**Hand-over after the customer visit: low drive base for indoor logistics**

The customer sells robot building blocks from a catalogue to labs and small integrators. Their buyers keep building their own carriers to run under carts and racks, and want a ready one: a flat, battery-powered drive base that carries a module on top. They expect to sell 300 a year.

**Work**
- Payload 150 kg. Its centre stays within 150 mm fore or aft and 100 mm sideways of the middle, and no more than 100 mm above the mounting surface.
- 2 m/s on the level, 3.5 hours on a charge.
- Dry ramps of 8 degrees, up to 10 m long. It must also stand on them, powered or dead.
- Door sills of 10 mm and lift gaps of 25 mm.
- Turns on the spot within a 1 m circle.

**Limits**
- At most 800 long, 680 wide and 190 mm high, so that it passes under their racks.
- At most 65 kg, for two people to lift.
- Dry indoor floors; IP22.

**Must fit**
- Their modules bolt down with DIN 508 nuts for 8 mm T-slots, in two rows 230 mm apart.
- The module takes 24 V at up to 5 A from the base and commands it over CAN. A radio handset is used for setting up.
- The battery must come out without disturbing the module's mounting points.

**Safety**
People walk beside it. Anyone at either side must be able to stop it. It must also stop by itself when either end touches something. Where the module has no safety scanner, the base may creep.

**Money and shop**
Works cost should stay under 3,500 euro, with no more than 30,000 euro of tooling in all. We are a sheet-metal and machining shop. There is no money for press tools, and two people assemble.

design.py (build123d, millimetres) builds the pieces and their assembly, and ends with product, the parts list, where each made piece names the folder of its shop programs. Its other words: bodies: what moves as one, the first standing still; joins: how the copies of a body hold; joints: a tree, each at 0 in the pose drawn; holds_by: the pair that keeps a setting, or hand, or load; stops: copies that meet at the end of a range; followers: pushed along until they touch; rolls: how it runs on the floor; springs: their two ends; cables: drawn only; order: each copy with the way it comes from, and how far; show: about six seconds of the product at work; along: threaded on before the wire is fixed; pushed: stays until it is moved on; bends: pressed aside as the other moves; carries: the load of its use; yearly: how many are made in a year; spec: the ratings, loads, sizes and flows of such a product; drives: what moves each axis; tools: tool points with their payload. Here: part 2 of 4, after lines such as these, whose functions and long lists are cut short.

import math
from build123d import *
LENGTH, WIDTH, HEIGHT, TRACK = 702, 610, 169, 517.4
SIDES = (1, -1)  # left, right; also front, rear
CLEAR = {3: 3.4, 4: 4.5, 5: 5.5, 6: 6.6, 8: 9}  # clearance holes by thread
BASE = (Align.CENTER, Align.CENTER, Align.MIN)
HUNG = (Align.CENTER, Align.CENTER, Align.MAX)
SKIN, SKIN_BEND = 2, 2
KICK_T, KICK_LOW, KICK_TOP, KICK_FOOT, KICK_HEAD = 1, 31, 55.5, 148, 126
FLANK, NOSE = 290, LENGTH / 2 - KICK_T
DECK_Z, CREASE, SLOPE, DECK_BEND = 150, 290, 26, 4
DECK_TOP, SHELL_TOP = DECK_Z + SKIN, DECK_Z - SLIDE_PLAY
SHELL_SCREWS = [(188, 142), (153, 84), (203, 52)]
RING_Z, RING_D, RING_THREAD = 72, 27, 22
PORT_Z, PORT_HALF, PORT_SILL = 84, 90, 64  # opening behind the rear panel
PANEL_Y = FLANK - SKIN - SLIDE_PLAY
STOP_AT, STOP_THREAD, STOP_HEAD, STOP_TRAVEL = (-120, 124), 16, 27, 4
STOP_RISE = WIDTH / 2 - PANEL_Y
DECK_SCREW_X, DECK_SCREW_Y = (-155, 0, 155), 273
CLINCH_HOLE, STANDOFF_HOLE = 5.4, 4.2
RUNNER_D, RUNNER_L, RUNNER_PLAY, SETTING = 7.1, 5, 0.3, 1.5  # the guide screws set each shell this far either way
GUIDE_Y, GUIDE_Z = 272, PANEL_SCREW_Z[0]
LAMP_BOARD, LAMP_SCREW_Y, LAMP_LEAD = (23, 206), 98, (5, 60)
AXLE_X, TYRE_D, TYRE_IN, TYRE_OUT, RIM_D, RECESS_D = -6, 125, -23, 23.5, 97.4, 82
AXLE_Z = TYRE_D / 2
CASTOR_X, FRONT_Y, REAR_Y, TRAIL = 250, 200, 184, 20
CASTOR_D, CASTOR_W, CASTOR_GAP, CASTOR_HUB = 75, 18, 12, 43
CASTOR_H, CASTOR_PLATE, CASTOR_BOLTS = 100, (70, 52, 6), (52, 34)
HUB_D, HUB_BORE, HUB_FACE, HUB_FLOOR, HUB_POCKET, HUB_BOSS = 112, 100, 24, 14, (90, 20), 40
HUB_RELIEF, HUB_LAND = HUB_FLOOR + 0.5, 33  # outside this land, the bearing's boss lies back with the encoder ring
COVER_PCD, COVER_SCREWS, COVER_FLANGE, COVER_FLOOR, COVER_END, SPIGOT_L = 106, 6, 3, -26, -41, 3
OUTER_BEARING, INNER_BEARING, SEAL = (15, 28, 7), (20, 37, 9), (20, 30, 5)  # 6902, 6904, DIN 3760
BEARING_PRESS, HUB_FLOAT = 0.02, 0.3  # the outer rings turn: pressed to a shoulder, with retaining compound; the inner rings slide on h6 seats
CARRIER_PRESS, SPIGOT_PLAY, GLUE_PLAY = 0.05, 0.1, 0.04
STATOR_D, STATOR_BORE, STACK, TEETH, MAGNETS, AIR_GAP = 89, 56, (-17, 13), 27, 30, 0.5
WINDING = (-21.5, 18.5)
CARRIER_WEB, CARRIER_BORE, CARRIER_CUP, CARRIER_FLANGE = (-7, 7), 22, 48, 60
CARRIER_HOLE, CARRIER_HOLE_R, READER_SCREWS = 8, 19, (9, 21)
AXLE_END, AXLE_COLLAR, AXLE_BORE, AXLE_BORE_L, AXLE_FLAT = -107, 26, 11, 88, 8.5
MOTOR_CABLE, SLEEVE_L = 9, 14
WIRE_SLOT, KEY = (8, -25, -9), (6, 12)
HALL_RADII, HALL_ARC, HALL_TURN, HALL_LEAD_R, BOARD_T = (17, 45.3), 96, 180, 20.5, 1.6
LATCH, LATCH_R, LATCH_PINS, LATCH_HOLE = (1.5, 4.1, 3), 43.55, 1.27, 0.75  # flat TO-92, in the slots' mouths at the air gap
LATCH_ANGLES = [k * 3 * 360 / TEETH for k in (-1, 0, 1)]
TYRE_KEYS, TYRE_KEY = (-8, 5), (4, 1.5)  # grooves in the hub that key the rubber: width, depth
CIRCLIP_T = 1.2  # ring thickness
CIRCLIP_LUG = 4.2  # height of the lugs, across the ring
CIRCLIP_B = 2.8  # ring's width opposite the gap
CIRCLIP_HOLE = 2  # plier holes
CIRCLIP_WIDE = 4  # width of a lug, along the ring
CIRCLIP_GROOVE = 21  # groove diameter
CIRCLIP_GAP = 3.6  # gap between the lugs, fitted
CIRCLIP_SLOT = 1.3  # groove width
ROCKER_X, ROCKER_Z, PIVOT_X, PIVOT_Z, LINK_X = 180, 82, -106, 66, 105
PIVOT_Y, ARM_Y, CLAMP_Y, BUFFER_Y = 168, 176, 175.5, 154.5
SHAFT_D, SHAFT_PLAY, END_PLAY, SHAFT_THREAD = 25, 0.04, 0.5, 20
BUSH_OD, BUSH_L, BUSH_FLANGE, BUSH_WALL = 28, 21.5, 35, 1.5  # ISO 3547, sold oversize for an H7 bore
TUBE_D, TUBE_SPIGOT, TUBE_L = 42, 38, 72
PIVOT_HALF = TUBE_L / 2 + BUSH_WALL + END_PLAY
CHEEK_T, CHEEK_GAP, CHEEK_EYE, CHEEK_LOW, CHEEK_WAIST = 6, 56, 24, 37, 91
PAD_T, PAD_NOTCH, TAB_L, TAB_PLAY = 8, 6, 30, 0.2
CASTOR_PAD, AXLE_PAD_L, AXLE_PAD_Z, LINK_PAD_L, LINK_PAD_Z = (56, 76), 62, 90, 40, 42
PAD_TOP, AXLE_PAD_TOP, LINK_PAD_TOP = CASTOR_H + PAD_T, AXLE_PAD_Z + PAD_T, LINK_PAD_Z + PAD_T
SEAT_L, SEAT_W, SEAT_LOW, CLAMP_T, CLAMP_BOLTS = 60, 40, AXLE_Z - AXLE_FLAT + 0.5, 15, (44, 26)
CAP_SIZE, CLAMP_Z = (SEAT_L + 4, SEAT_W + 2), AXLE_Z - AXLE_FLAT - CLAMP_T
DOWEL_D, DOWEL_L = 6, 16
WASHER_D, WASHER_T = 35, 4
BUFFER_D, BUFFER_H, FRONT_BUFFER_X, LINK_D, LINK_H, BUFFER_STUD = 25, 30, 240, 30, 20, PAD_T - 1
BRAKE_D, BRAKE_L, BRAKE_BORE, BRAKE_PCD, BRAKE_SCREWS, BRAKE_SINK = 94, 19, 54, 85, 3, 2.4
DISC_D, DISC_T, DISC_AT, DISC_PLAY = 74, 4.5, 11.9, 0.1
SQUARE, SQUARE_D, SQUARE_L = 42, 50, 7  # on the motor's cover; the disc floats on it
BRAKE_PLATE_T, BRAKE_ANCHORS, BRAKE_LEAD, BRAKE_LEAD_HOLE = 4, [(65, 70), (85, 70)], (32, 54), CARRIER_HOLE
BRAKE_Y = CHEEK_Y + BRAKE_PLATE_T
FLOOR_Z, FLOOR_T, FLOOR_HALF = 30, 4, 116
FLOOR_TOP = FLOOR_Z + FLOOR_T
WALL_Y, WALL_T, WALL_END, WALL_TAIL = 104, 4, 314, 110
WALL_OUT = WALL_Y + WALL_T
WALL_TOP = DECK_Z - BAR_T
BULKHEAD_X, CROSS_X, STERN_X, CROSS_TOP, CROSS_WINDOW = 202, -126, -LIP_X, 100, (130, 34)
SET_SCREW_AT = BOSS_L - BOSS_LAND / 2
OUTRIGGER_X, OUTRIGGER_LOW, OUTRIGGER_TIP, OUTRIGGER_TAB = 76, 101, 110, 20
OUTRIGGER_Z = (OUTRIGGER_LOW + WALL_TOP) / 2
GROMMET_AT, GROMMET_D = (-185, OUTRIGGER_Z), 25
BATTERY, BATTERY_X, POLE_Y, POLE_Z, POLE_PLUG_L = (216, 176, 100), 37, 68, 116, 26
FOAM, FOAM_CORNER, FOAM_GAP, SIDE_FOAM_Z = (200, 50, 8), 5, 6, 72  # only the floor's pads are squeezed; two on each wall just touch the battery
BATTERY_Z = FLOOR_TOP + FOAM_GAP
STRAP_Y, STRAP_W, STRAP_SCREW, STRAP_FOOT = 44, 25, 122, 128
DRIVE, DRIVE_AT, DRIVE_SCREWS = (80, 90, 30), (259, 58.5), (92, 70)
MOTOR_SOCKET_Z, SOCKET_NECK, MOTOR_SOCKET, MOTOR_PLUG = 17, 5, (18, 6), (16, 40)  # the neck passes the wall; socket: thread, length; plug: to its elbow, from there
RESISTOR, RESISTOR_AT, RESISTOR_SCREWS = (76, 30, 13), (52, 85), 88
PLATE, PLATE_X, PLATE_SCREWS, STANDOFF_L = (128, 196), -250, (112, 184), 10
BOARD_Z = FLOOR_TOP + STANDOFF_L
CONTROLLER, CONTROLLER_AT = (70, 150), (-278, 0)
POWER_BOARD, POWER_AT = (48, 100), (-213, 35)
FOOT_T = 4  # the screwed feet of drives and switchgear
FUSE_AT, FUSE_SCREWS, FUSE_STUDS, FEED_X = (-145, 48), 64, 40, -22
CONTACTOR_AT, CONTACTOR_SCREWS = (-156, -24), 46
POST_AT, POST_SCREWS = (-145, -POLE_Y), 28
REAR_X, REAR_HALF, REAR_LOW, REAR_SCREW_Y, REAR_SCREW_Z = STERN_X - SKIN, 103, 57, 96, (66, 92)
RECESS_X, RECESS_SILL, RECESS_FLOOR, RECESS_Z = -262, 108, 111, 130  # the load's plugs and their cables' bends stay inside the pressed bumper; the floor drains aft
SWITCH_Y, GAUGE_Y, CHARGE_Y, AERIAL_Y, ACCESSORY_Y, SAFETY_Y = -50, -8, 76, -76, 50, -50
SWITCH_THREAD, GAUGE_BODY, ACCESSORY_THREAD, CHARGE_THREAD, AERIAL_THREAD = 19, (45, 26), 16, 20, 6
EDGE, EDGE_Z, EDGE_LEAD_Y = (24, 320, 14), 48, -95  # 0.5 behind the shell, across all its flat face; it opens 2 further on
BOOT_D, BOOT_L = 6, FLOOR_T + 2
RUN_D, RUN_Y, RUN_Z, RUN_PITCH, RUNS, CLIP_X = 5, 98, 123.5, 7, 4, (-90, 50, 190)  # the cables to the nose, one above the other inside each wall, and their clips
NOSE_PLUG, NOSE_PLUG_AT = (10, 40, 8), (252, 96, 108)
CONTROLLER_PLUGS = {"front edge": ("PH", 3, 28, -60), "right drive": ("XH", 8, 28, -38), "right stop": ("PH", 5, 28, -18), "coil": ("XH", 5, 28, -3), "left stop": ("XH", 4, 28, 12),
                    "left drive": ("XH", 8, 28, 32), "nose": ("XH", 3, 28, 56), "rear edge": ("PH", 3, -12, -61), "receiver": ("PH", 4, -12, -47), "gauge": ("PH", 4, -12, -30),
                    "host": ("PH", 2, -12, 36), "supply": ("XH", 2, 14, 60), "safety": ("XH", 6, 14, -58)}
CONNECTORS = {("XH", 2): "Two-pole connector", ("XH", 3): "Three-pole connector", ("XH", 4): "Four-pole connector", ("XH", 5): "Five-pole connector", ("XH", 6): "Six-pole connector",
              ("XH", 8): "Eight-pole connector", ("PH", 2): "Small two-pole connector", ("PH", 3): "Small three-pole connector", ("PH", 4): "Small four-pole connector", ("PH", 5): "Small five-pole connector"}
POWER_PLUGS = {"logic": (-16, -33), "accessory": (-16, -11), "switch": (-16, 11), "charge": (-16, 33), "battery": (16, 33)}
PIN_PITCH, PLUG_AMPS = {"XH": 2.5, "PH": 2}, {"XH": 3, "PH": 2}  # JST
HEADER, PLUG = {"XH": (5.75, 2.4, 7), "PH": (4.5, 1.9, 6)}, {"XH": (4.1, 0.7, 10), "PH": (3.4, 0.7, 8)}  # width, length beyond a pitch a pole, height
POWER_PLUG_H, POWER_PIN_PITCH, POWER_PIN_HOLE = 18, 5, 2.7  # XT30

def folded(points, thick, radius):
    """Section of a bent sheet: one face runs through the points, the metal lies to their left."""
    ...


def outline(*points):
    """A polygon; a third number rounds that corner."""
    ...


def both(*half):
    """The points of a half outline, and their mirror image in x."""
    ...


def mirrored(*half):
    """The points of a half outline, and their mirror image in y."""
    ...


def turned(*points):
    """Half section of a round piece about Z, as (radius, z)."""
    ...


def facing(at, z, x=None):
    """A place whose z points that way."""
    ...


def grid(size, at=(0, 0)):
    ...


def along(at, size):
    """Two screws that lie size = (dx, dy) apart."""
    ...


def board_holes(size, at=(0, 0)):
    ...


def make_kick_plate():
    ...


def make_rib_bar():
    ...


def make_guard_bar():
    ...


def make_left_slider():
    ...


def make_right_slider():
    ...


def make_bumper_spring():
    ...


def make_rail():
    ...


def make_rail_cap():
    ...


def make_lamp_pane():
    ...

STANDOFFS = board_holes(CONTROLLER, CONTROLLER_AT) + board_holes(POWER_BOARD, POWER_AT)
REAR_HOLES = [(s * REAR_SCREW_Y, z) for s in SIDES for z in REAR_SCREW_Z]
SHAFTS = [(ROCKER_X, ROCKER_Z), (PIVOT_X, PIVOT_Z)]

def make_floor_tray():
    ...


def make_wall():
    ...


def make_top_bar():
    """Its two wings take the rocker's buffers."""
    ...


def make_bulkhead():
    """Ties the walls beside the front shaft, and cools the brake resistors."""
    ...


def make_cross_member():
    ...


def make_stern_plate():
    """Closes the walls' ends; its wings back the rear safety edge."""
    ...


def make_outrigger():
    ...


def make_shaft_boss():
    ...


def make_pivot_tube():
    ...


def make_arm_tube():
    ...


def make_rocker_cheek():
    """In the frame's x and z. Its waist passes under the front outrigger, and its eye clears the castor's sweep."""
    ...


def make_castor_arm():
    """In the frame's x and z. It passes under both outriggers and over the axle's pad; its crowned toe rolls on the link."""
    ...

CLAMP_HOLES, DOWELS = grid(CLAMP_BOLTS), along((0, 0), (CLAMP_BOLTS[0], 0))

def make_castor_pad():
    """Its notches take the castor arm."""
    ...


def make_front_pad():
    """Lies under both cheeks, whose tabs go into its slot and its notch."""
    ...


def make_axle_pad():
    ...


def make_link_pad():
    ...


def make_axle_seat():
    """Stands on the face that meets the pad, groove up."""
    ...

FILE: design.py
def make_axle_cap():
    with BuildPart() as cap:
        with BuildSketch():
            RectangleRounded(*CAP_SIZE, 5)
            with Locations(*CLAMP_HOLES):
                Circle(CLEAR[6] / 2, mode=Mode.SUBTRACT)
        extrude(amount=CLAMP_T)
    return cap.part


BRAKE_HOLES = [(BRAKE_PCD / 2 * math.sin(a), BRAKE_PCD / 2 * math.cos(a)) for a in (2 * math.pi * k / BRAKE_SCREWS for k in range(BRAKE_SCREWS))]


def make_brake_plate():
    """Centred by the axle; its arm takes the brake's torque to the outer cheek."""
    anchors, lead = [(x - AXLE_X, z - AXLE_Z) for x, z in BRAKE_ANCHORS], (BRAKE_LEAD[0] - AXLE_X, BRAKE_LEAD[1] - AXLE_Z)
    (x, z), rim = anchors[-1], 9
    apex = BRAKE_PCD / 2 + 2 * rim
    corner = apex * math.cos(math.radians(30))
    with BuildPart() as plate:
        with BuildSketch():
            add(outline((-corner, -apex / 2, rim), (corner, -apex / 2, 20), (x + rim, z - rim, 6), (x + rim, z + rim, 6), (corner / 2, apex / 3, 20), (0, apex, rim)))
            Circle((INNER_BEARING[0] + TAB_PLAY) / 2, mode=Mode.SUBTRACT)
            with Locations(*BRAKE_HOLES):
                Circle(4 / 2, mode=Mode.SUBTRACT)
            with Locations(*anchors):
                Circle(CLEAR[6] / 2, mode=Mode.SUBTRACT)  # a size up, for the welded rocker's tolerance
            with Locations(lead):
                Circle(BRAKE_LEAD_HOLE / 2, mode=Mode.SUBTRACT)
        extrude(amount=BRAKE_PLATE_T / 2, both=True)
    return plate.part


CROSS_SHAFT_L = 2 * (PIVOT_Y + PIVOT_HALF)


def make_cross_shaft():
    with BuildPart() as shaft:
        Cylinder((SHAFT_D - SHAFT_PLAY) / 2, CROSS_SHAFT_L)
        chamfer(shaft.edges().filter_by(GeomType.CIRCLE), 1)
        with Locations(*[facing((0, 0, s * CROSS_SHAFT_L / 2), (0, 0, s)) for s in SIDES]):
            Hole(8 / 2, SHAFT_THREAD)
    return shaft.part


def ring(bore, outside, height):
    with BuildPart() as piece:
        with BuildSketch():
            Circle(outside / 2)
            Circle(bore / 2, mode=Mode.SUBTRACT)
        extrude(amount=height)
    return piece.part


def make_end_washer():
    return ring(CLEAR[8], WASHER_D, WASHER_T)


# ---------------------------------------------------------------- hub motor
HUB_OUTSIDE = [(HUB_D / 2, TYRE_IN), (HUB_D / 2, 17), (HUB_D / 2 - 3.5, 20.5), (RIM_D / 2, 20.5)]
HUB_SEAT_R, COVER_SEAT_R = (OUTER_BEARING[1] - BEARING_PRESS) / 2, (INNER_BEARING[1] - BEARING_PRESS) / 2
HUB_INSIDE = [(HUB_BORE / 2 + 0.5, TYRE_IN), (HUB_BORE / 2, TYRE_IN + 0.5), (HUB_BORE / 2, HUB_FLOOR), (HUB_SEAT_R + 0.5, HUB_FLOOR), (HUB_SEAT_R, HUB_FLOOR + 0.5),
              (HUB_SEAT_R, HUB_FLOOR + OUTER_BEARING[2]), (12, HUB_FLOOR + OUTER_BEARING[2])]
COVER_HOLES = [(COVER_PCD / 2 * math.cos(a), COVER_PCD / 2 * math.sin(a)) for a in (2 * math.pi * k / COVER_SCREWS for k in range(COVER_SCREWS))]
COVER_THREAD = 8
COVER_SEAT = TYRE_IN - COVER_FLANGE
COVER_OUTSIDE = [(SQUARE_D / 2 - 1, COVER_END), (SQUARE_D / 2, COVER_END + 1), (SQUARE_D / 2, -30), (46, -30), (50, COVER_SEAT), (HUB_D / 2 - 0.5, COVER_SEAT), (HUB_D / 2, COVER_SEAT + 0.5)]
SPIGOT_R, SPIGOT_END = (HUB_BORE - SPIGOT_PLAY) / 2, TYRE_IN + SPIGOT_L
COVER_SPIGOT = [(HUB_D / 2, TYRE_IN), (SPIGOT_R, TYRE_IN), (SPIGOT_R, SPIGOT_END - 0.5), (SPIGOT_R - 0.5, SPIGOT_END)]
COVER_INSIDE = [(47.5, SPIGOT_END), (47.5, -23), (44.5, COVER_FLOOR), (COVER_SEAT_R + 0.5, COVER_FLOOR), (COVER_SEAT_R, COVER_FLOOR - 0.5),
                (COVER_SEAT_R, COVER_FLOOR - INNER_BEARING[2]), (16.5, COVER_FLOOR - INNER_BEARING[2]), (SEAL[1] / 2, COVER_END + SEAL[2])]
AXLE_R, AXLE_TIP, SEAT_R = INNER_BEARING[0] / 2, HUB_FLOOR + OUTER_BEARING[2], (CARRIER_BORE + CARRIER_PRESS) / 2
HUB_SHOULDER = HUB_FLOOR - HUB_FLOAT
AXLE_OUTER_END = [(OUTER_BEARING[0] / 2 - 0.5, AXLE_TIP), (OUTER_BEARING[0] / 2, AXLE_TIP - 0.5), (OUTER_BEARING[0] / 2, HUB_SHOULDER), (9.5, HUB_SHOULDER), (9.5, 12), (SEAT_R, 10.5),
                  (SEAT_R, CARRIER_WEB[0]), (AXLE_COLLAR / 2, CARRIER_WEB[0])]
AXLE_INNER_END = [(AXLE_R - 1, AXLE_END), (AXLE_R, AXLE_END + 2), (AXLE_R, COVER_FLOOR), (AXLE_COLLAR / 2 - 0.5, COVER_FLOOR), (AXLE_COLLAR / 2, COVER_FLOOR + 0.5)]
FLAT_Z, FLAT_L = CLAMP_Y - TRACK / 2, CAP_SIZE[1] + TAB_PLAY
CARRIER_R, CARRIER_END = (STATOR_BORE - GLUE_PLAY) / 2, STACK[0] - 2
CARRIER_OUTSIDE = [(CARRIER_R - 0.5, CARRIER_WEB[1]), (CARRIER_R, CARRIER_WEB[1] - 0.5), (CARRIER_R, STACK[0]), (CARRIER_FLANGE / 2, STACK[0])]
CARRIER_INSIDE = [(CARRIER_CUP / 2 + 1, CARRIER_END), (CARRIER_CUP / 2, CARRIER_END + 1), (CARRIER_CUP / 2, CARRIER_WEB[0]), (CARRIER_BORE / 2 + 0.7, CARRIER_WEB[0]), (CARRIER_BORE / 2, CARRIER_WEB[0] + 0.7)]
CARRIER_HOLES = [(CARRIER_HOLE_R, 0), (0, CARRIER_HOLE_R), (-CARRIER_HOLE_R, 0), (0, -CARRIER_HOLE_R)]
READER_HOLES = [(s * READER_SCREWS[0], READER_SCREWS[1]) for s in SIDES]
KEY_FLOOR, KEYWAY_TOP, KEY_SEAT = CARRIER_BORE / 2 - 3.5, CARRIER_BORE / 2 + 2.8, KEY[0] - 0.03  # DIN 6885, P9 in the axle
TYRE_OUTSIDE = [(RIM_D / 2, TYRE_OUT), (TYRE_D / 2, TYRE_OUT, 10), (TYRE_D / 2, TYRE_IN, 6)]


def tyre_key(z):
    return Pos(0, 0, z) * ring(HUB_D - 2 * TYRE_KEY[1], HUB_D + 2, TYRE_KEY[0])


def make_hub():
    recess_z = HUB_FACE - KICK_T
    with BuildPart() as hub:
        revolve(turned(*HUB_OUTSIDE, (RIM_D / 2, HUB_FACE - 0.4), (RIM_D / 2 - 0.4, HUB_FACE), (RECESS_D / 2, HUB_FACE), (RECESS_D / 2, recess_z), (12, recess_z), *reversed(HUB_INSIDE)))
        with BuildSketch(Plane.XY.offset(HUB_FLOOR)):  # room for the windings, round the bearing's boss
            Circle(HUB_POCKET[0] / 2)
            Circle(HUB_BOSS / 2, mode=Mode.SUBTRACT)
        extrude(amount=HUB_POCKET[1] - HUB_FLOOR, mode=Mode.SUBTRACT)
        with Locations((0, 0, HUB_FLOOR)):  # room for the encoder's reader
            add(ring(HUB_LAND, HUB_POCKET[0], HUB_RELIEF - HUB_FLOOR), mode=Mode.SUBTRACT)
        add([tyre_key(z) for z in TYRE_KEYS], mode=Mode.SUBTRACT)
        with Locations(*[facing((x, y, TYRE_IN), (0, 0, -1)) for x, y in COVER_HOLES]):
            Hole(3 / 2, COVER_THREAD)
    return hub.part


def make_hub_cap():
    with BuildPart() as cap:
        Cylinder(RECESS_D / 2 - 0.25, KICK_T, align=BASE)
    return cap.part


def make_tyre():
    with BuildPart() as tyre:
        revolve(turned(*HUB_OUTSIDE, *TYRE_OUTSIDE))
        add([tyre_key(z) for z in TYRE_KEYS])
    return tyre.part


def make_motor_cover():
    with BuildPart() as cover:
        revolve(turned(*COVER_OUTSIDE, *COVER_SPIGOT, *COVER_INSIDE, (SEAL[1] / 2, COVER_END + 0.5), (SEAL[1] / 2 + 0.3, COVER_END)))
        with Locations(*[(x, y, TYRE_IN) for x, y in COVER_HOLES]):
            Hole(CLEAR[3] / 2, COVER_FLANGE)
        with BuildSketch(Plane.XY.offset(COVER_END)):  # the square that drives the brake's disc
            Circle(SQUARE_D)
            Rectangle(SQUARE, SQUARE, mode=Mode.SUBTRACT)
        extrude(amount=SQUARE_L, mode=Mode.SUBTRACT)
    return cover.part


def make_axle():
    wide, start, end = WIRE_SLOT
    tip = AXLE_END + AXLE_BORE_L
    with BuildPart() as axle:
        revolve(turned((0, AXLE_TIP), *AXLE_OUTER_END, *reversed(AXLE_INNER_END), (AXLE_BORE / 2 + 1, AXLE_END), (AXLE_BORE / 2, AXLE_END + 1),
                       (AXLE_BORE / 2, tip - AXLE_BORE / 2 * math.tan(math.radians(20))), (0, tip)))
        with Locations((0, 0, CARRIER_WEB[1])):
            add(ring(CIRCLIP_GROOVE, AXLE_COLLAR, CIRCLIP_SLOT), mode=Mode.SUBTRACT)
        with Locations((0, AXLE_FLAT + AXLE_R / 2, FLAT_Z)):
            Box(2 * AXLE_R, AXLE_R, FLAT_L, mode=Mode.SUBTRACT)
        with BuildSketch(Plane.XZ):  # the leads come out here
            with Locations((0, (start + end) / 2)):
                SlotOverall(end - start, wide, rotation=90)
        extrude(amount=-AXLE_COLLAR, mode=Mode.SUBTRACT)
        with BuildSketch(Plane.XZ.offset(-KEY_FLOOR)):
            SlotOverall(KEY[1], KEY_SEAT, rotation=90)
        extrude(amount=-AXLE_COLLAR, mode=Mode.SUBTRACT)
    return axle.part


def make_stator_carrier():
    with BuildPart() as carrier:
        revolve(turned(*CARRIER_OUTSIDE, (CARRIER_FLANGE / 2, CARRIER_END), *CARRIER_INSIDE, (CARRIER_BORE / 2, CARRIER_WEB[1])))
        with Locations(*CARRIER_HOLES):
            Hole(CARRIER_HOLE / 2)
        with Locations(*[(x, y, CARRIER_WEB[1]) for x, y in READER_HOLES]):
            Hole(3 / 2, COVER_THREAD)
        with Locations((0, KEYWAY_TOP / 2, 0)):
            Box(KEY[0], KEYWAY_TOP, CARRIER_WEB[1] - CARRIER_WEB[0], mode=Mode.SUBTRACT)
    return carrier.part


LATCH_LEGS = [(0, k * LATCH_PINS) for k in (-1, 0, 1)]
LATCH_PLACES = [Rot(0, 0, angle) * Pos(LATCH_R, 0, 0) for angle in LATCH_ANGLES]


def make_hall_board():
    """Its latches, seated in the stator, clock it. Its lead goes in from behind, clear of the windings and the turning cover."""
    inner, outer = HALL_RADII
    with BuildPart() as board:
        with BuildSketch() as sector:
            Circle(outer)
            Circle(inner, mode=Mode.SUBTRACT)
            add(outline((0, 0), *mirrored((outer, outer * math.tan(math.radians(HALL_ARC / 2))))), mode=Mode.INTERSECT)
            fillet(sector.vertices(), 2)
            with Locations(*LATCH_PLACES):
                with Locations(*LATCH_LEGS):
                    Circle(LATCH_HOLE / 2, mode=Mode.SUBTRACT)
        extrude(amount=BOARD_T)
    return board.part


# ---------------------------------------------------------------- bought motor parts
YOKE_D, TOOTH_W, SHOE_T = 64, 4.2, 1.5


def make_stator_stack():
    with BuildPart() as stack:
        with BuildSketch(Plane.XY.offset(STACK[0])):
            Circle(STATOR_D / 2)
            Circle(STATOR_D / 2 - SHOE_T, mode=Mode.SUBTRACT)
            with PolarLocations(STATOR_D / 2, TEETH, start_angle=180 / TEETH):
                Rectangle(4 * SHOE_T, 2, mode=Mode.SUBTRACT)
            with PolarLocations((YOKE_D + STATOR_D) / 4 - 1, TEETH):
                Rectangle((STATOR_D - YOKE_D) / 2, TOOTH_W)
            Circle(YOKE_D / 2)
            Circle(STATOR_BORE / 2, mode=Mode.SUBTRACT)
        extrude(amount=STACK[1] - STACK[0])
        with Locations(*[Rot(0, 0, HALL_TURN) * place * Pos(0, 0, STACK[0]) for place in LATCH_PLACES]):  # seats for the latches
            Box(2 * LATCH[0], LATCH[1] + GLUE_PLAY, LATCH[2], align=BASE, mode=Mode.SUBTRACT)
    return stack.part


def make_hall_latch():
    with BuildPart() as latch:
        Box(*LATCH, align=BASE)
        with Locations(*LATCH_LEGS):
            Cylinder(LATCH_HOLE / 2 - 0.15, STACK[0] - WINDING[0] + BOARD_T + 0.8, align=HUNG)
    return latch.part


def make_windings():
    inner, outer, spread = YOKE_D / 2 + 0.3, STATOR_D / 2 - SHOE_T - 0.5, 2 * math.tan(math.pi / TEETH)
    with BuildPart() as coil:
        for r in (inner, outer):
            with BuildSketch(Plane.YZ.offset(r)):
                with Locations((0, sum(WINDING) / 2)):
                    RectangleRounded(r * spread - 0.4, WINDING[1] - WINDING[0], 3)
        loft(ruled=True)
        with Locations((0, 0, STACK[0])):
            Box(STATOR_D, TOOTH_W, STACK[1] - STACK[0], align=BASE, mode=Mode.SUBTRACT)
    with BuildPart() as windings:
        with PolarLocations(0, TEETH):
            add(coil.part)
        with Locations((0, 0, WINDING[0] + 0.5)):  # the links from coil to coil
            add(ring(YOKE_D - 1.5, YOKE_D + 3, 2))
    return windings.part


def make_magnet_ring():
    inner, outer = STATOR_D / 2 + AIR_GAP, HUB_BORE / 2 - 0.03
    with BuildPart() as rotor:
        with BuildSketch(Plane.XY.offset(STACK[0] - 1)):
            Circle(outer)
            Circle(inner, mode=Mode.SUBTRACT)
            with PolarLocations(inner, MAGNETS):  # gaps between the magnets
                Rectangle(5, 0.8, mode=Mode.SUBTRACT)
        extrude(amount=HUB_FLOOR - STACK[0] + 1)
    return rotor.part


def make_encoder_ring():
    return ring(HUB_BOSS + 0.06, HUB_BOSS + 8, HUB_POCKET[1] - HUB_RELIEF)


def make_encoder_reader():
    with BuildPart() as reader:
        with Locations((0, READER_SCREWS[1], CARRIER_WEB[1])):
            Box(24, 7, 2, align=BASE)
            Box(10, 7, 6.5, align=BASE)
        with Locations(*READER_HOLES):
            Hole(CLEAR[3] / 2)
    return reader.part


def make_brake_body():
    """Coil, springs, armature and end plate, drawn lifted. It stands on its mounting face."""
    with BuildPart() as body:
        add(ring(BRAKE_BORE, BRAKE_D, BRAKE_L))
        with Locations((0, 0, DISC_AT - DISC_PLAY)):
            Cylinder(DISC_D / 2 + 0.5, DISC_T + 2 * DISC_PLAY, align=BASE, mode=Mode.SUBTRACT)
        with BuildSketch(Plane.XY.offset(BRAKE_L)):  # the screws' heads lie sunk
            with PolarLocations(BRAKE_D / 2, BRAKE_SCREWS, start_angle=90):
                SlotCenterToCenter(BRAKE_D - BRAKE_PCD, 8.4)
        extrude(amount=-BRAKE_SINK, mode=Mode.SUBTRACT)
        with Locations(*BRAKE_HOLES):
            Hole(CLEAR[4] / 2)
    return body.part


def make_brake_disc():
    with BuildPart() as disc:
        Cylinder(DISC_D / 2, DISC_T, align=BASE)
        with BuildSketch():
            Circle(SQUARE_D / 2 + 0.5)
            Rectangle(SQUARE + DISC_PLAY, SQUARE + DISC_PLAY, mode=Mode.INTERSECT)
        extrude(amount=DISC_T, mode=Mode.SUBTRACT)
    return disc.part


def make_lead_sleeve():
    return ring(CARRIER_HOLE - 3, CARRIER_HOLE - GLUE_PLAY, SLEEVE_L)


def make_cable_sleeve():
    """Grips the motor cable's jacket in the axle's mouth."""
    return ring(MOTOR_CABLE, AXLE_BORE - GLUE_PLAY, SLEEVE_L)


def make_inner_ring(size):
    return ring(size[0], size[0] + 0.32 * (size[1] - size[0]), size[2])


def make_outer_ring(size):
    bore, outside, wide = size
    inner, lip = (bore + 0.32 * (outside - bore)) / 2 + 0.05, (outside - 0.3 * (outside - bore)) / 2
    with BuildPart() as race:
        revolve(turned((inner, 0.3), (lip, 0.3), (lip, 0), (outside / 2, 0), (outside / 2, wide), (lip, wide), (lip, wide - 0.3), (inner, wide - 0.3)))
    return race.part


def make_lip_seal():
    r, outside, wide = SEAL[0] / 2, SEAL[1] / 2, SEAL[2]
    with BuildPart() as seal:
        revolve(turned((r + 1, 0), (outside, 0), (outside, wide), (outside - 1.3, wide), (outside - 1.3, 1.3), (r + 2, 1.3), (r + 2, wide - 1), (r, wide - 1), (r, wide - 1.5)))
    return seal.part


def make_circlip_ring():
    inner = CIRCLIP_GROOVE / 2  # it sits on the groove's floor
    across = CIRCLIP_GAP / 2 + CIRCLIP_WIDE / 2  # from the middle to a plier hole
    with BuildPart() as ring:
        with BuildSketch() as flat:
            with Locations((0, 0.2 * CIRCLIP_B)):
                Circle(inner + 0.8 * CIRCLIP_B)  # off centre: the ring thins towards its lugs
            with Locations((-across, -0.6 * inner), (across, -0.6 * inner)):
                Rectangle(CIRCLIP_WIDE, inner + CIRCLIP_LUG, align=(Align.CENTER, Align.MAX))
            Circle(inner + CIRCLIP_LUG, mode=Mode.INTERSECT)
            Circle(inner, mode=Mode.SUBTRACT)
            Rectangle(CIRCLIP_GAP, inner + 2 * CIRCLIP_LUG, align=(Align.CENTER, Align.MAX), mode=Mode.SUBTRACT)
            fillet(flat.vertices(), 0.15 * CIRCLIP_B)
            down = math.sqrt((inner + CIRCLIP_LUG - CIRCLIP_HOLE) ** 2 - across**2)
            with Locations((-across, -down), (across, -down)):
                Circle(CIRCLIP_HOLE / 2, mode=Mode.SUBTRACT)  # for the pliers
        extrude(amount=CIRCLIP_T)
    return ring.part


def make_key():
    with BuildPart() as key:
        with BuildSketch(Plane.XZ.offset(-KEY_FLOOR)):
            SlotOverall(KEY[1], KEY[0], rotation=90)
        extrude(amount=-KEY[0])
    return key.part


# ---------------------------------------------------------------- bought running gear
RACE_Z, RACE_D = 88, 46  # where the castor's two races meet
CASTOR_RIM = [(CASTOR_HUB / 2 + rib, z) for rib, z in ((0, 0), (0, 6), (4, 6), (4, 12), (0, 12), (0, CASTOR_W))]  # a rib keys the tread


def make_castor_plate():
    with BuildPart() as plate:
        with BuildSketch(Plane.XY.offset(CASTOR_H)):
            RectangleRounded(*CASTOR_PLATE[:2], 5)
            with Locations(*grid(CASTOR_BOLTS)):
                Circle(CLEAR[6] / 2, mode=Mode.SUBTRACT)
        extrude(amount=-CASTOR_PLATE[2])
        under = CASTOR_H - CASTOR_PLATE[2]
        revolve(turned((0, under), (RACE_D / 2 - 3, under), (RACE_D / 2 - 1, RACE_Z), (7, RACE_Z), (7, 82), (11, 82), (11, 79.5), (0, 79.5)))
    return plate.part


def make_castor_fork():
    with BuildPart() as fork:
        with BuildSketch(Plane.XZ):  # one leg, between the wheels
            add(outline((-20, 79), (TRAIL - 14, CASTOR_D / 2 - 14, 12), (TRAIL + 14, CASTOR_D / 2 - 14, 12), (TRAIL + 14, CASTOR_D / 2 + 10), (20, 79)))
        extrude(amount=CASTOR_GAP / 2 - 0.3, both=True)
        revolve(turned((0, 78), (RACE_D / 2 - 2, 78), (RACE_D / 2, 80), (RACE_D / 2, RACE_Z - 0.1), (7.05, RACE_Z - 0.1), (7.05, 82.1), (11.5, 82.1), (11.5, 79.3), (0, 79.3)))
        with Locations(*[facing((TRAIL, 0, CASTOR_D / 2), (0, s, 0)) for s in SIDES]):
            Cylinder(5, CASTOR_GAP / 2 + CASTOR_W - 2, align=BASE)
        with Locations(*[facing((TRAIL, s * (CASTOR_GAP / 2 + CASTOR_W - 4.8), CASTOR_D / 2), (0, s, 0)) for s in SIDES]):
            Cylinder(8, 2.8, align=BASE)
    return fork.part


def make_castor_hub():
    with BuildPart() as hub:
        revolve(turned((5.05, 0), *CASTOR_RIM, (13, CASTOR_W), (12, CASTOR_W - 5), (5.05, CASTOR_W - 5)))
    return hub.part


def make_castor_tread():
    with BuildPart() as tread:
        revolve(turned(*CASTOR_RIM, (CASTOR_D / 2, CASTOR_W, 8), (CASTOR_D / 2, 0, 2)))
    return tread.part


def make_bush():
    r, low = SHAFT_D / 2, BUSH_WALL - BUSH_L
    with BuildPart() as bush:
        revolve(turned((r, low), (BUSH_OD / 2 - 0.2, low), (BUSH_OD / 2, low + 0.6), (BUSH_OD / 2, 0), (BUSH_FLANGE / 2, 0), (BUSH_FLANGE / 2, BUSH_WALL), (r, BUSH_WALL, BUSH_WALL - 0.2)))
    return bush.part


def make_buffer(d, height, stud):
    with BuildPart() as buffer:
        Cylinder(d / 2, height, align=BASE)
        Cylinder(stud / 2, BUFFER_STUD, align=HUNG)
    return buffer.part

# ---------------------------------------------------------------- electrics
def make_battery_strap():
    side, top = BATTERY[0] / 2, FOAM_GAP + BATTERY[2]
    with BuildPart() as strap:
        extrude(Plane.XZ * folded(both((-STRAP_FOOT, 0), (-side - 1, 0), (-side - 1, top)), SKIN, SKIN_BEND), STRAP_W / 2, both=True)
        with Locations(*[(s * STRAP_SCREW, 0, SKIN) for s in SIDES]):
            Hole(CLEAR[4] / 2, SKIN)
    return strap.part


def make_foam_pad():
    with BuildPart() as foam:
        with BuildSketch():
            RectangleRounded(*FOAM[:2], FOAM_CORNER)
        extrude(amount=FOAM[2])
    return foam.part


def make_electronics_plate():
    with BuildPart() as plate:
        with BuildSketch():
            RectangleRounded(*PLATE, 5)
            with Locations(*grid(PLATE_SCREWS)):
                Circle(CLEAR[4] / 2, mode=Mode.SUBTRACT)
            with Locations(*[(x - PLATE_X, y) for x, y in STANDOFFS]):
                Circle(STANDOFF_HOLE / 2, mode=Mode.SUBTRACT)
        extrude(amount=SKIN)
    return plate.part


def make_rear_panel():
    """Its x runs to the robot's right, its z outward. Its upper half steps forward into a recess for the load's two plugs."""
    deep = REAR_X - RECESS_X
    section = folded([(z - PORT_Z, out) for z, out in ((SHELL_TOP, deep), (RECESS_FLOOR, deep), (RECESS_SILL, 0), (REAR_LOW, 0))], SKIN, SKIN_BEND)
    with BuildPart() as panel:
        extrude(Plane.YZ * section, REAR_HALF, both=True)
        with BuildSketch():
            with Locations(*[(y, z - PORT_Z) for y, z in REAR_HOLES]):
                Circle(CLEAR[4] / 2)
            for y, thread in ((SWITCH_Y, SWITCH_THREAD), (CHARGE_Y, CHARGE_THREAD), (AERIAL_Y, AERIAL_THREAD)):
                with Locations((-y, 0)):
                    Circle(thread / 2 + 0.1)
            with Locations((-GAUGE_Y, 0)):
                Rectangle(GAUGE_BODY[0] + 0.4, GAUGE_BODY[1] + 0.4)
        extrude(amount=-SKIN, mode=Mode.SUBTRACT)
        with Locations(*[(-y, RECESS_Z - PORT_Z, deep) for y in (ACCESSORY_Y, SAFETY_Y)]):
            Hole(ACCESSORY_THREAD / 2 + 0.1, SKIN)
    return panel.part


def bare_board(size, holes):
    with BuildPart() as board:
        with BuildSketch():
            RectangleRounded(*size, 2)
            with Locations(*holes):
                Circle(3.2 / 2, mode=Mode.SUBTRACT)
        extrude(amount=BOARD_T)
    return board.part


def make_controller_board():
    return bare_board(CONTROLLER, board_holes(CONTROLLER))


def make_power_board():
    with BuildPart() as board:
        add(bare_board(POWER_BOARD, board_holes(POWER_BOARD)))
        with Locations(*[pin for at in POWER_PLUGS.values() for pin in along(at, (0, POWER_PIN_PITCH))]):
            Hole(POWER_PIN_HOLE / 2)
    return board.part


def make_lamp_board():
    return bare_board(LAMP_BOARD, along((0, 0), (0, 2 * LAMP_SCREW_Y)))


def make_battery():
    with BuildPart() as pack:
        Box(*BATTERY, align=BASE)
        fillet(pack.edges(), 4)
        with Locations(*[facing((-BATTERY[0] / 2, s * POLE_Y, POLE_Z - BATTERY_Z), (-1, 0, 0)) for s in SIDES]):
            Cylinder(9, 4, align=BASE)
            Cylinder(3, 14, align=BASE)
        handle = both((-75, 0), (-62, 0), (-45, 6))  # webbing to lift it by
        extrude(Plane.XZ * Pos(0, BATTERY[2] - 0.5) * folded(handle, 2, 5), 25 / 2, both=True)
    return pack.part


def make_battery_plug():
    """Stands on the pole's collar."""
    with BuildPart() as plug:
        revolve(turned((3, 0), (8, 0), (8, 16), (5, POLE_PLUG_L), (0, POLE_PLUG_L), (0, 11), (3, 11)))
    return plug.part


DRIVE_SOCKETS = {"resistor": 24, "bus": 2, "plus": -12, "minus": -26}  # in a row on its top


def make_servo_drive():
    """Its motor socket is at +y, and reaches through the frame's wall."""
    with BuildPart() as drive:
        Box(DRIVE_SCREWS[0] + 10, DRIVE[1], FOOT_T, align=BASE)
        Box(*DRIVE, align=BASE)
        with Locations(*grid(DRIVE_SCREWS)):
            Hole(CLEAR[4] / 2)
        with Locations(*[(s * 24, 0, DRIVE[2]) for s in SIDES]):
            with GridLocations(6, 0, 5, 1):
                Box(2, 64, 5, align=BASE)  # fins
        with Locations(*[(0, y, DRIVE[2]) for y in DRIVE_SOCKETS.values()]):
            Box(12, 10, 6, align=BASE)
        with Locations(facing((0, DRIVE[1] / 2, MOTOR_SOCKET_Z), (0, 1, 0))):
            Cylinder(MOTOR_SOCKET[0] / 2, SOCKET_NECK + MOTOR_SOCKET[1], align=BASE)
    return drive.part


def make_motor_plug():
    """Its coupling ring stands on z = 0, and the cable leaves along -x."""
    (thread, deep), (elbow, tail) = MOTOR_SOCKET, MOTOR_PLUG
    with BuildPart() as plug:
        revolve(turned((thread / 2, 0), (11, 0), (11, 8), (9, 8), (9, elbow + 9, 4), (0, elbow + 9), (0, deep + 1), (thread / 2, deep + 1)))
        with Locations(facing((0, 0, elbow), (-1, 0, 0))):
            Cylinder(7.5, tail, align=BASE)
    return plug.part


def make_brake_resistor():
    with BuildPart() as resistor:
        Box(RESISTOR_SCREWS + 12, RESISTOR[1], FOOT_T, align=BASE)
        Box(*RESISTOR, align=BASE)
        with Locations(*along((0, 0), (RESISTOR_SCREWS, 0))):
            Hole(CLEAR[4] / 2)
    return resistor.part


STUD_H, FUSE_BLOCK_H, CONTACTOR_STUDS, CONTACTOR_H = 26, 14, 22, 58
FEED_FUSE_AT = (FEED_X, 4, FUSE_BLOCK_H)


def make_fuse_holder():
    """A bar inside leads from the input stud to both fuses; each has an output stud."""
    with BuildPart() as holder:
        Box(24, FUSE_SCREWS + 12, FOOT_T, align=BASE)
        with Locations((FEED_X / 2, 0)):
            Box(20 - FEED_X, FUSE_STUDS + 12, FUSE_BLOCK_H, align=BASE)
        Box(12, 18, 22, align=BASE)  # the main fuse
        with Locations(*along((0, 0), (0, FUSE_STUDS)), (FEED_X, -FUSE_STUDS / 2)):
            Cylinder(2.5, STUD_H, align=BASE)
        with Locations(*along((0, 0), (0, FUSE_SCREWS))):
            Hole(CLEAR[4] / 2)
        with Locations(FEED_FUSE_AT):
            add(make_feed_fuse(), mode=Mode.SUBTRACT)
    return holder.part


def make_feed_fuse():
    """ISO 8820-3 type C; its blades are pushed into the block's contacts."""
    with BuildPart() as fuse:
        Box(5.1, 19.1, 12, align=BASE)
        with Locations(*along((0, 0), (0, 9.3))):
            Box(0.65, 5.2, 6.5, align=HUNG)
    return fuse.part


def make_contactor():
    with BuildPart() as contactor:
        with BuildSketch():
            SlotCenterToCenter(CONTACTOR_SCREWS, 12)
        extrude(amount=FOOT_T)
        Cylinder(18, CONTACTOR_H - 10, align=BASE)
        with Locations(*along((0, 0), (0, CONTACTOR_STUDS))):
            Cylinder(3, CONTACTOR_H, align=BASE)
        with Locations((-12, 0, 0)):  # socket of coil and mirror contact
            Box(6, 13, CONTACTOR_H - 5, align=BASE)
        with Locations(*along((0, 0), (CONTACTOR_SCREWS, 0))):
            Hole(CLEAR[4] / 2)
    return contactor.part


def make_minus_post():
    with BuildPart() as post:
        with BuildSketch():
            SlotCenterToCenter(POST_SCREWS, 12, rotation=90)
        extrude(amount=FOOT_T)
        Cylinder(9, 14, align=BASE)
        Cylinder(3, STUD_H, align=BASE)
        with Locations(*along((0, 0), (0, POST_SCREWS))):
            Hole(CLEAR[4] / 2)
    return post.part


def make_receiver():
    with BuildPart() as receiver:
        Box(26, 44, 13, align=BASE)
        fillet(receiver.edges().filter_by(Axis.Z), 3)
    return receiver.part


def make_plug(series, poles):
    """A keyed header with its plug in it."""
    with BuildPart() as plug:
        for wide, ends, high in (HEADER[series], PLUG[series]):
            Box(wide, PIN_PITCH[series] * poles + ends, high, align=BASE)
    return plug.part


def make_power_plug():
    with BuildPart() as plug:
        extrude(outline((-2.6, -5.1), (2.6, -5.1), (2.6, 5.1, 2.5), (-2.6, 5.1, 2.5)), POWER_PLUG_H, dir=(0, 0, 1))
        with Locations(*along((0, 0), (0, POWER_PIN_PITCH))):
            Cylinder(POWER_PIN_HOLE / 2 - 0.15, BOARD_T + 1, align=HUNG)
    return plug.part


def make_nose_plug():
    """Plug and socket in line along y, on a foot that stands on x = 0."""
    reach = WALL_Y - NOSE_PLUG_AT[1]
    with BuildPart() as plug:
        with Locations((reach, 0, 0)):
            Box(*NOSE_PLUG)
        with Locations(facing((0, NOSE_PLUG[1] / 4, 0), (1, 0, 0), (0, 1, 0))):
            Box(18, 14, 1.5, align=BASE)
            Box(10, 4, reach, align=BASE)
    return plug.part


def make_cable_clip():
    high, wide = WALL_Y - RUN_Y, RUNS * RUN_PITCH + 2
    with BuildPart() as clip:
        Box(16, wide, 1, align=BASE)
        Box(6, wide, high + RUN_D / 2, align=BASE)
        with BuildSketch(Plane.YZ):
            with Locations((0, high)):
                with GridLocations(RUN_PITCH, 0, RUNS, 1):
                    Circle(RUN_D / 2 + 0.05)
                    Rectangle(RUN_D - 1, RUN_D, align=(Align.CENTER, Align.MIN))
        extrude(amount=3, both=True, mode=Mode.SUBTRACT)
    return clip.part


def make_safety_edge():
    with BuildPart() as edge:
        extrude(Plane.XZ * outline((0, -EDGE[2] / 2), (EDGE[0], -EDGE[2] / 2, 5), (EDGE[0], EDGE[2] / 2, 5), (0, EDGE[2] / 2)), EDGE[1] / 2, both=True)
        with Locations(facing((0, EDGE_LEAD_Y, 0), (-1, 0, 0))):  # the lead's boot, through the plate behind
            Cylinder(BOOT_D / 2 - 0.2, BOOT_L, align=BASE)
    return edge.part


def make_grommet():
    r, lip, bore = GROMMET_D / 2, GROMMET_D / 2 + 3, GROMMET_D / 2 - 3
    with BuildPart() as grommet:
        revolve(turned((bore, 2, 0.8), (lip, 2, 0.8), (lip, 0), (r, 0), (r, -WALL_T), (r + 1, -WALL_T), (r - 0.5, -WALL_T - 3), (bore, -WALL_T - 3, 0.8)))
    return grommet.part


# ---------------------------------------------------------------- panel fittings: the panel's face is z = 0
STOP_COLLAR, STOP_DEEP, RING_DEEP, SWITCH_DEEP, SOCKET_DEEP, GAUGE_DEEP, AERIAL_DEEP = 3.5, 30, 16, 24, 14, 20, 10  # depths


def make_stop_body():
    with BuildPart() as body:
        revolve(turned((0, -6), (6.1, -6), (6.1, STOP_COLLAR), (10, STOP_COLLAR, 1), (10, 0), (STOP_THREAD / 2, 0), (STOP_THREAD / 2, -10), (7.5, -10), (7.5, 6 - STOP_DEEP), (0, 6 - STOP_DEEP)))
        with Locations(*[(x, y, -STOP_DEEP) for x, y in grid((6, 6))]):
            Box(2.8, 0.5, 6, align=BASE)
    return body.part


def make_stop_head():
    under = STOP_COLLAR + STOP_TRAVEL
    with BuildPart() as head:
        revolve(turned((0, STOP_TRAVEL - 6), (6, STOP_TRAVEL - 6), (6, under), (STOP_HEAD / 2, under, 1), (STOP_HEAD / 2, STOP_RISE, 4), (0, STOP_RISE)))
    return head.part


def make_panel_nut(thread, across, height):
    with BuildPart() as nut:
        with BuildSketch():
            RegularPolygon(across / 2, 6, major_radius=False)
            Circle(thread / 2, mode=Mode.SUBTRACT)
        extrude(amount=height)
    return nut.part


def make_ring_lens():
    with BuildPart() as lens:
        with Locations((0, 0, 0.2)):
            add(ring(RING_D - 7, RING_D - 2, KICK_T - 0.2))
        with Locations((0, 0, KICK_T)):  # four bridges part the ring
            with PolarLocations(RING_D / 2 - 2, 4):
                Box(5, 1.6, 0.4, align=HUNG, mode=Mode.SUBTRACT)
    return lens.part


def make_ring_body():
    with BuildPart() as body:
        Cylinder(RING_D / 2, KICK_T, align=BASE)
        Cylinder(RING_THREAD / 2, RING_DEEP, align=HUNG)
        add(make_ring_lens(), mode=Mode.SUBTRACT)
    return body.part


def make_power_switch():
    with BuildPart() as switch:
        revolve(turned((0, 1.8), (7, 1.8), (7, 1), (7.5, 1), (7.5, 1.8), (9.5, 1.8), (11, 0.5), (11, 0), (SWITCH_THREAD / 2, 0), (SWITCH_THREAD / 2, -14), (8, -14), (8, 5 - SWITCH_DEEP), (0, 5 - SWITCH_DEEP)))
        with Locations(*[(x, y, -SWITCH_DEEP) for x, y in along((0, 0), (6, 0))]):
            Box(0.5, 2.8, 5, align=BASE)
    return switch.part


def make_socket(thread, poles):
    """Goes in from behind; the nut is in front. Its contacts are live, so they are sleeves sunk in the insulator."""
    r, front = thread / 2, 11.5 - SKIN
    with BuildPart() as socket:
        revolve(turned((0, front - 1), (r - 2.4, front - 1), (r - 2.4, -1), (r - 1.4, -1), (r - 1.4, front), (r - 0.4, front), (r, front - 0.4), (r, -SKIN), (r + 1.5, -SKIN), (r + 1.5, -4.5), (r, -4.5), (r, -9.5), (0, -9.5)))
        with Locations((0, r - 2.4, -1)):  # keyway
            Box(2.2, 1.6, front + 1, align=BASE, mode=Mode.SUBTRACT)
        with PolarLocations(r / 2, poles, start_angle=180 / poles):
            Cylinder(1, SOCKET_DEEP, align=HUNG)
            Cylinder(1, front, align=BASE, mode=Mode.SUBTRACT)
    return socket.part


def make_bridging_plug():
    """As it sits on a GX16 socket."""
    r, front = ACCESSORY_THREAD / 2, 11.5 - SKIN
    with BuildPart() as plug:
        revolve(turned((r, 2.5), (r + 1.5, 2.5), (r + 1.5, 13), (r + 0.5, 13), (r + 0.5, 30, 3), (0, 30), (0, front), (r, front)))
    return plug.part


def make_gauge():
    with BuildPart() as gauge:
        Box(GAUGE_BODY[0] + 3, GAUGE_BODY[1] + 3, 2, align=BASE)
        Box(*GAUGE_BODY, GAUGE_DEEP, align=HUNG)
        with Locations((0, 0, 2)):
            Box(GAUGE_BODY[0] - 6, GAUGE_BODY[1] - 8, 0.5, align=HUNG, mode=Mode.SUBTRACT)
        for s in SIDES:  # catches behind the panel
            x = s * GAUGE_BODY[0] / 2
            extrude(Plane.XZ * outline((x, -SKIN), (x + s * 0.7, -SKIN), (x, -7)), 4, both=True)
    return gauge.part


def make_aerial():
    with BuildPart() as aerial:
        revolve(turned((0, 15), (4, 15, 3), (5, 0), (AERIAL_THREAD / 2, 0), (AERIAL_THREAD / 2, -AERIAL_DEEP), (0, -AERIAL_DEEP)))
    return aerial.part


# ---------------------------------------------------------------- fasteners
def make_cap_screw(d, length):
    head, key = {3: (5.5, 2.5), 4: (7, 3), 5: (8.5, 4), 6: (10, 5), 8: (13, 6)}[d]
    with BuildPart() as screw:
        revolve(turned((0, -length), (0.4 * d, -length), (d / 2, 0.1 * d - length), (d / 2, 0), (head / 2, 0), (head / 2, 0.9 * d), (head / 2 - 0.1 * d, d), (0, d)))
        with BuildSketch(Plane.XY.offset(d)):
            RegularPolygon(key / 2, 6, major_radius=False)
        extrude(amount=-0.55 * d, mode=Mode.SUBTRACT)
    return screw.part


def make_button_screw(d, length):
    head, key = {3: (5.7, 2), 4: (7.6, 2.5)}[d]
    high = 0.55 * d
    with BuildPart() as screw:
        with BuildSketch(Plane.XZ):
            with BuildLine():
                Polyline((0.22 * head, high), (0, high), (0, -length), (0.4 * d, -length), (d / 2, 0.1 * d - length), (d / 2, 0), (head / 2, 0), (head / 2, 0.15 * high))
                RadiusArc((head / 2, 0.15 * high), (0.22 * head, high), -0.6 * head)
            make_face()
        revolve()
        with BuildSketch(Plane.XY.offset(high)):
            RegularPolygon(key / 2, 6, major_radius=False)
        extrude(amount=-0.6 * high, mode=Mode.SUBTRACT)
    return screw.part


def make_sunk_screw():
    with BuildPart() as screw:
        revolve(turned((0, -14), (2, -14), (2.5, -13.5), (2.5, -3.1), (5.6, 0), (0, 0)))
        with BuildSketch():
            RegularPolygon(3 / 2, 6, major_radius=False)
        extrude(amount=-2.2, mode=Mode.SUBTRACT)
    return screw.part


def make_hex_screw():
    with BuildPart() as screw:
        with BuildSketch():
            RegularPolygon(10 / 2, 6, major_radius=False)
        extrude(amount=4)
        Cylinder(6 / 2, 14, align=HUNG)
        chamfer(screw.edges().group_by(Axis.Z)[0], 0.6)
    return screw.part


def make_tapping_screw():
    with BuildPart() as screw:
        revolve(turned((0, -9.5), (0.3, -9.5), (1.45, -7.2), (1.45, 0), (2.75, 0), (2.75, 2.4, 1), (0, 2.4)))
        with Locations((0, 0, 2.4)):
            with PolarLocations(0, 2, angular_range=180):
                Box(3, 0.7, 1.4, align=HUNG, mode=Mode.SUBTRACT)
    return screw.part


def make_set_screw():
    with BuildPart() as screw:
        Cylinder(8 / 2, 8, align=HUNG)
        chamfer(screw.edges().group_by(Axis.Z)[0], 0.6)
        with BuildSketch():
            RegularPolygon(2, 6, major_radius=False)
        extrude(amount=-3, mode=Mode.SUBTRACT)
    return screw.part


def make_clinch_nut():
    with BuildPart() as nut:
        revolve(turned((2, -0.9), (CLINCH_HOLE / 2, -0.9), (CLINCH_HOLE / 2, 0), (3.95, 0), (3.95, 2), (2, 2)))
    return nut.part


def make_dowel():
    with BuildPart() as dowel:
        Cylinder(DOWEL_D / 2, DOWEL_L, align=BASE)
        chamfer(dowel.edges().filter_by(GeomType.CIRCLE), 0.6)
    return dowel.part


# ---------------------------------------------------------------- places
X, Y, Z = Vector(1, 0, 0), Vector(0, 1, 0), Vector(0, 0, 1)
ENDS = [Rot(0, 0, 0), Rot(0, 0, 180)]  # front, rear
MOTORS = [facing((AXLE_X, s * TRACK / 2, AXLE_Z), s * Y, s * X) for s in SIDES]  # the axle's flat looks down
PIVOTS = [facing((x, s * PIVOT_Y, z), s * Y, Z) for x, z in SHAFTS for s in SIDES]  # the rockers', then the castor arms'
PIVOT_ENDS = [place * Pos(0, 0, PIVOT_HALF) for place in PIVOTS]
BOSSES = [facing((x, s * WALL_OUT, z), s * Y, Z) for s in SIDES for x, z in SHAFTS]
SWIVELS = [*[Pos(-CASTOR_X, s * REAR_Y, 0) for s in SIDES], *[Pos(CASTOR_X, s * FRONT_Y, 0) for s in SIDES]]
CASTOR_PLATES = [place * Rot(0, 0, 90) for place in SWIVELS]
CASTOR_WHEELS = [place * facing((TRAIL, s * CASTOR_GAP / 2, CASTOR_D / 2), s * Y) for place in SWIVELS for s in SIDES]
CLAMPS = [Pos(AXLE_X, s * CLAMP_Y, 0) for s in SIDES]
BRAKES = [facing((AXLE_X, s * BRAKE_Y, AXLE_Z), s * Y, -s * X) for s in SIDES]
STOPS = [facing((STOP_AT[0], s * PANEL_Y, STOP_AT[1]), s * Y) for s in SIDES]
RING = facing((NOSE, 0, RING_Z), X, Y)
HALLS = [place * Rot(0, 0, HALL_TURN) for place in MOTORS]
GUIDES = [facing((e * OUTRIGGER_X, s * GUIDE_Y, GUIDE_Z), e * X) for s in SIDES for e in SIDES]
DRIVES = [end * Pos(s * DRIVE_AT[0], DRIVE_AT[1], FLOOR_TOP) for s, end in zip(SIDES, ENDS)]
MOTOR_PLUGS = [facing((DRIVE_AT[0], s * (DRIVE_AT[1] + DRIVE[1] / 2 + SOCKET_NECK), FLOOR_TOP + MOTOR_SOCKET_Z), s * Y, X) for s in SIDES]
POLE_X = BATTERY_X - BATTERY[0] / 2 - 4
SHELL_PLACES = [facing((e * x, s * FLANK, z), s * Y) for s in SIDES for e in SIDES for x, z in SHELL_SCREWS]
DECK_PLACES = [Pos(x, s * DECK_SCREW_Y, DECK_TOP) for s in SIDES for x in DECK_SCREW_X]
BOARD_TOP = BOARD_Z + BOARD_T
SIGNAL_PLUGS = {name: (CONTROLLER_AT[0] + x, CONTROLLER_AT[1] + y) for name, (*_, x, y) in CONTROLLER_PLUGS.items()}
SUPPLY_PLUGS = {name: (POWER_AT[0] + x, POWER_AT[1] + y) for name, (x, y) in POWER_PLUGS.items()}


def headers(*kind):
    return [Pos(*SIGNAL_PLUGS[name], BOARD_TOP) for name, plug in CONTROLLER_PLUGS.items() if plug[:2] == kind]


def rear(y):
    return facing((REAR_X, y, PORT_Z), -X, -Y)


def recessed(y):
    return facing((RECESS_X, y, RECESS_Z), -X, -Y)


def pads(x, y, underside):
    return [facing((x, s * y, underside + PAD_T / 2), s * Z, X) for s in SIDES]


def behind(depth):
    return Pos(0, 0, -depth) * Rot(180, 0, 0)


if __name__ == "__main__":
    wall, top_bar, outrigger, boss, shaft, rib_bar = make_wall(), make_top_bar(), make_outrigger(), make_shaft_boss(), make_cross_shaft(), make_rib_bar()
    rocker_cheek, tube, front_pad, axle_pad, link_pad = make_rocker_cheek(), make_pivot_tube(), make_front_pad(), make_axle_pad(), make_link_pad()
    castor_arm, arm_tube, castor_pad, buffer, link = make_castor_arm(), make_arm_tube(), make_castor_pad(), make_buffer(BUFFER_D, BUFFER_H, 6), make_buffer(LINK_D, LINK_H, 8)
    seat, axle_cap, dowel, bush, washer = make_axle_seat(), make_axle_cap(), make_dowel(), make_bush(), make_end_washer()
    brake_plate, brake_body, brake_disc, socket_nut = make_brake_plate(), make_brake_body(), make_brake_disc(), make_panel_nut(ACCESSORY_THREAD, 18, 2)
    left_slider, right_slider, runner, spring, guide_nut, guard_bar = make_left_slider(), make_right_slider(), ring(4, RUNNER_D, RUNNER_L), make_bumper_spring(), make_panel_nut(5, 8, 2.5), make_guard_bar()
    latch, motor_plug, resistor, battery_plug, cable_clip = make_hall_latch(), make_motor_plug(), make_brake_resistor(), make_battery_plug(), make_cable_clip()
    castor_plate, castor_fork, castor_hub, castor_tread = make_castor_plate(), make_castor_fork(), make_castor_hub(), make_castor_tread()
    hub, hub_cap, tyre, cover, axle, carrier, key = make_hub(), make_hub_cap(), make_tyre(), make_motor_cover(), make_axle(), make_stator_carrier(), make_key()
    stack, windings, magnets, hall_board, encoder_ring, reader = make_stator_stack(), make_windings(), make_magnet_ring(), make_hall_board(), make_encoder_ring(), make_encoder_reader()
    outer_cone, outer_cup, inner_cone, inner_cup = make_inner_ring(OUTER_BEARING), make_outer_ring(OUTER_BEARING), make_inner_ring(INNER_BEARING), make_outer_ring(INNER_BEARING)
    seal, rail, rail_cap, kick_plate, pane, strap, foam = make_lip_seal(), make_rail(), make_rail_cap(), make_kick_plate(), make_lamp_pane(), make_battery_strap(), make_foam_pad()
    drive, edge, grommet, sleeve, cable_sleeve, stop_body, stop_head = make_servo_drive(), make_safety_edge(), make_grommet(), make_lead_sleeve(), make_cable_sleeve(), make_stop_body(), make_stop_head()
    plugs, power_plug, standoff = {kind: make_plug(*kind) for kind in CONNECTORS}, make_power_plug(), ring(3, STANDOFF_HOLE, STANDOFF_L)
    circlip, stop_nut, clinch_nut, set_screw, hex_screw, tapping_screw = make_circlip_ring(), make_panel_nut(STOP_THREAD, 19, 4), make_clinch_nut(), make_set_screw(), make_hex_screw(), make_tapping_screw()
    m3x8, m4x8, m5x10, m5x70, m6x60, m8x20 = (make_cap_screw(*size) for size in ((3, 8), (4, 8), (5, 10), (5, 70), (6, 60), (8, 20)))
    b3x6, b4x6, b4x8, b4x20, sunk_screw = *(make_button_screw(*size) for size in ((3, 6), (4, 6), (4, 8), (4, 20))), make_sunk_screw()
    assembly = Compound(children=[
        Pos(0, 0, FLOOR_Z) * make_floor_tray(),  # Floor tray-1
        *[facing((0, y, 0), -Y, X) * wall for y in (WALL_OUT, -WALL_Y)],  # Wall
        Pos(0, 0, WALL_TOP) * top_bar,  # Top bar-1
        Pos(0, 0, DECK_Z) * Rot(180, 0, 0) * top_bar,  # Top bar-2
        facing((BULKHEAD_X, 0, 0), X, Y) * make_bulkhead(),  # Bulkhead-1
        facing((CROSS_X, 0, 0), X, Y) * make_cross_member(),  # Cross member-1
        facing((STERN_X, 0, 0), X, Y) * make_stern_plate(),  # Stern plate-1
        *[facing((e * OUTRIGGER_X, s * WALL_OUT, OUTRIGGER_Z), e * s * Z, e * X) * outrigger for s in SIDES for e in SIDES],  # Outrigger
        *[place * boss for place in BOSSES],  # Shaft boss
        *[facing((GROMMET_AT[0], s * WALL_OUT, GROMMET_AT[1]), s * Y) * grommet for s in SIDES],  # Grommet
        *[facing((x, s * WALL_Y, RUN_Z), -s * Y, X) * cable_clip for s in SIDES for x in CLIP_X],  # Cable clip
        *[facing((x, 0, z), Y) * shaft for x, z in SHAFTS],  # Cross shaft
        *[place * facing((-(SHAFT_D - SHAFT_PLAY) / 2 - 8, 0, SET_SCREW_AT), -X) * set_screw for place in BOSSES],  # Set screw
        *[place * washer for place in PIVOT_ENDS],  # End washer
        *[place * Pos(0, 0, WASHER_T) * m8x20 for place in PIVOT_ENDS],  # Pivot screw
        *[place * tube for place in PIVOTS[:2]],  # Pivot tube
        *[facing((0, s * PIVOT_Y + y, 0), -Y, X) * rocker_cheek for s in SIDES for y in (-CHEEK_GAP / 2, CHEEK_GAP / 2 + CHEEK_T)],  # Rocker cheek
        *[place * axle_pad for place in pads(AXLE_X, CLAMP_Y, AXLE_PAD_Z)],  # Axle pad
        *[place * link_pad for place in pads(LINK_X, PIVOT_Y, LINK_PAD_Z)],  # Link pad
        *[place * front_pad for place in pads(CASTOR_X, FRONT_Y, CASTOR_H)],  # Front pad
        *[Pos(x, s * BUFFER_Y, z) * buffer for s in SIDES for x, z in ((FRONT_BUFFER_X, PAD_TOP), (AXLE_X, AXLE_PAD_TOP))],  # Buffer
        *[Pos(LINK_X, s * ARM_Y, LINK_PAD_TOP) * link for s in SIDES],  # Link buffer
        *[facing((0, s * ARM_Y, 0), -Y, X) * castor_arm for s in SIDES],  # Castor arm
        *[place * arm_tube for place in PIVOTS[2:]],  # Arm tube
        *[place * castor_pad for place in pads(-CASTOR_X, REAR_Y, CASTOR_H)],  # Castor pad
        *[place * facing((0, 0, s * TUBE_L / 2), s * Z) * bush for place in PIVOTS for s in SIDES],  # Bush
        *[place * Pos(x, y, AXLE_PAD_TOP - DOWEL_L) * dowel for place in CLAMPS for x, y in DOWELS],  # Dowel
        *[place * behind(-AXLE_PAD_Z) * seat for place in CLAMPS],  # Axle seat
        *[place * Pos(0, 0, CLAMP_Z) * axle_cap for place in CLAMPS],  # Axle cap
        *[place * facing((x, y, CLAMP_Z), -Z) * m6x60 for place in CLAMPS for x, y in CLAMP_HOLES],  # Clamp screw
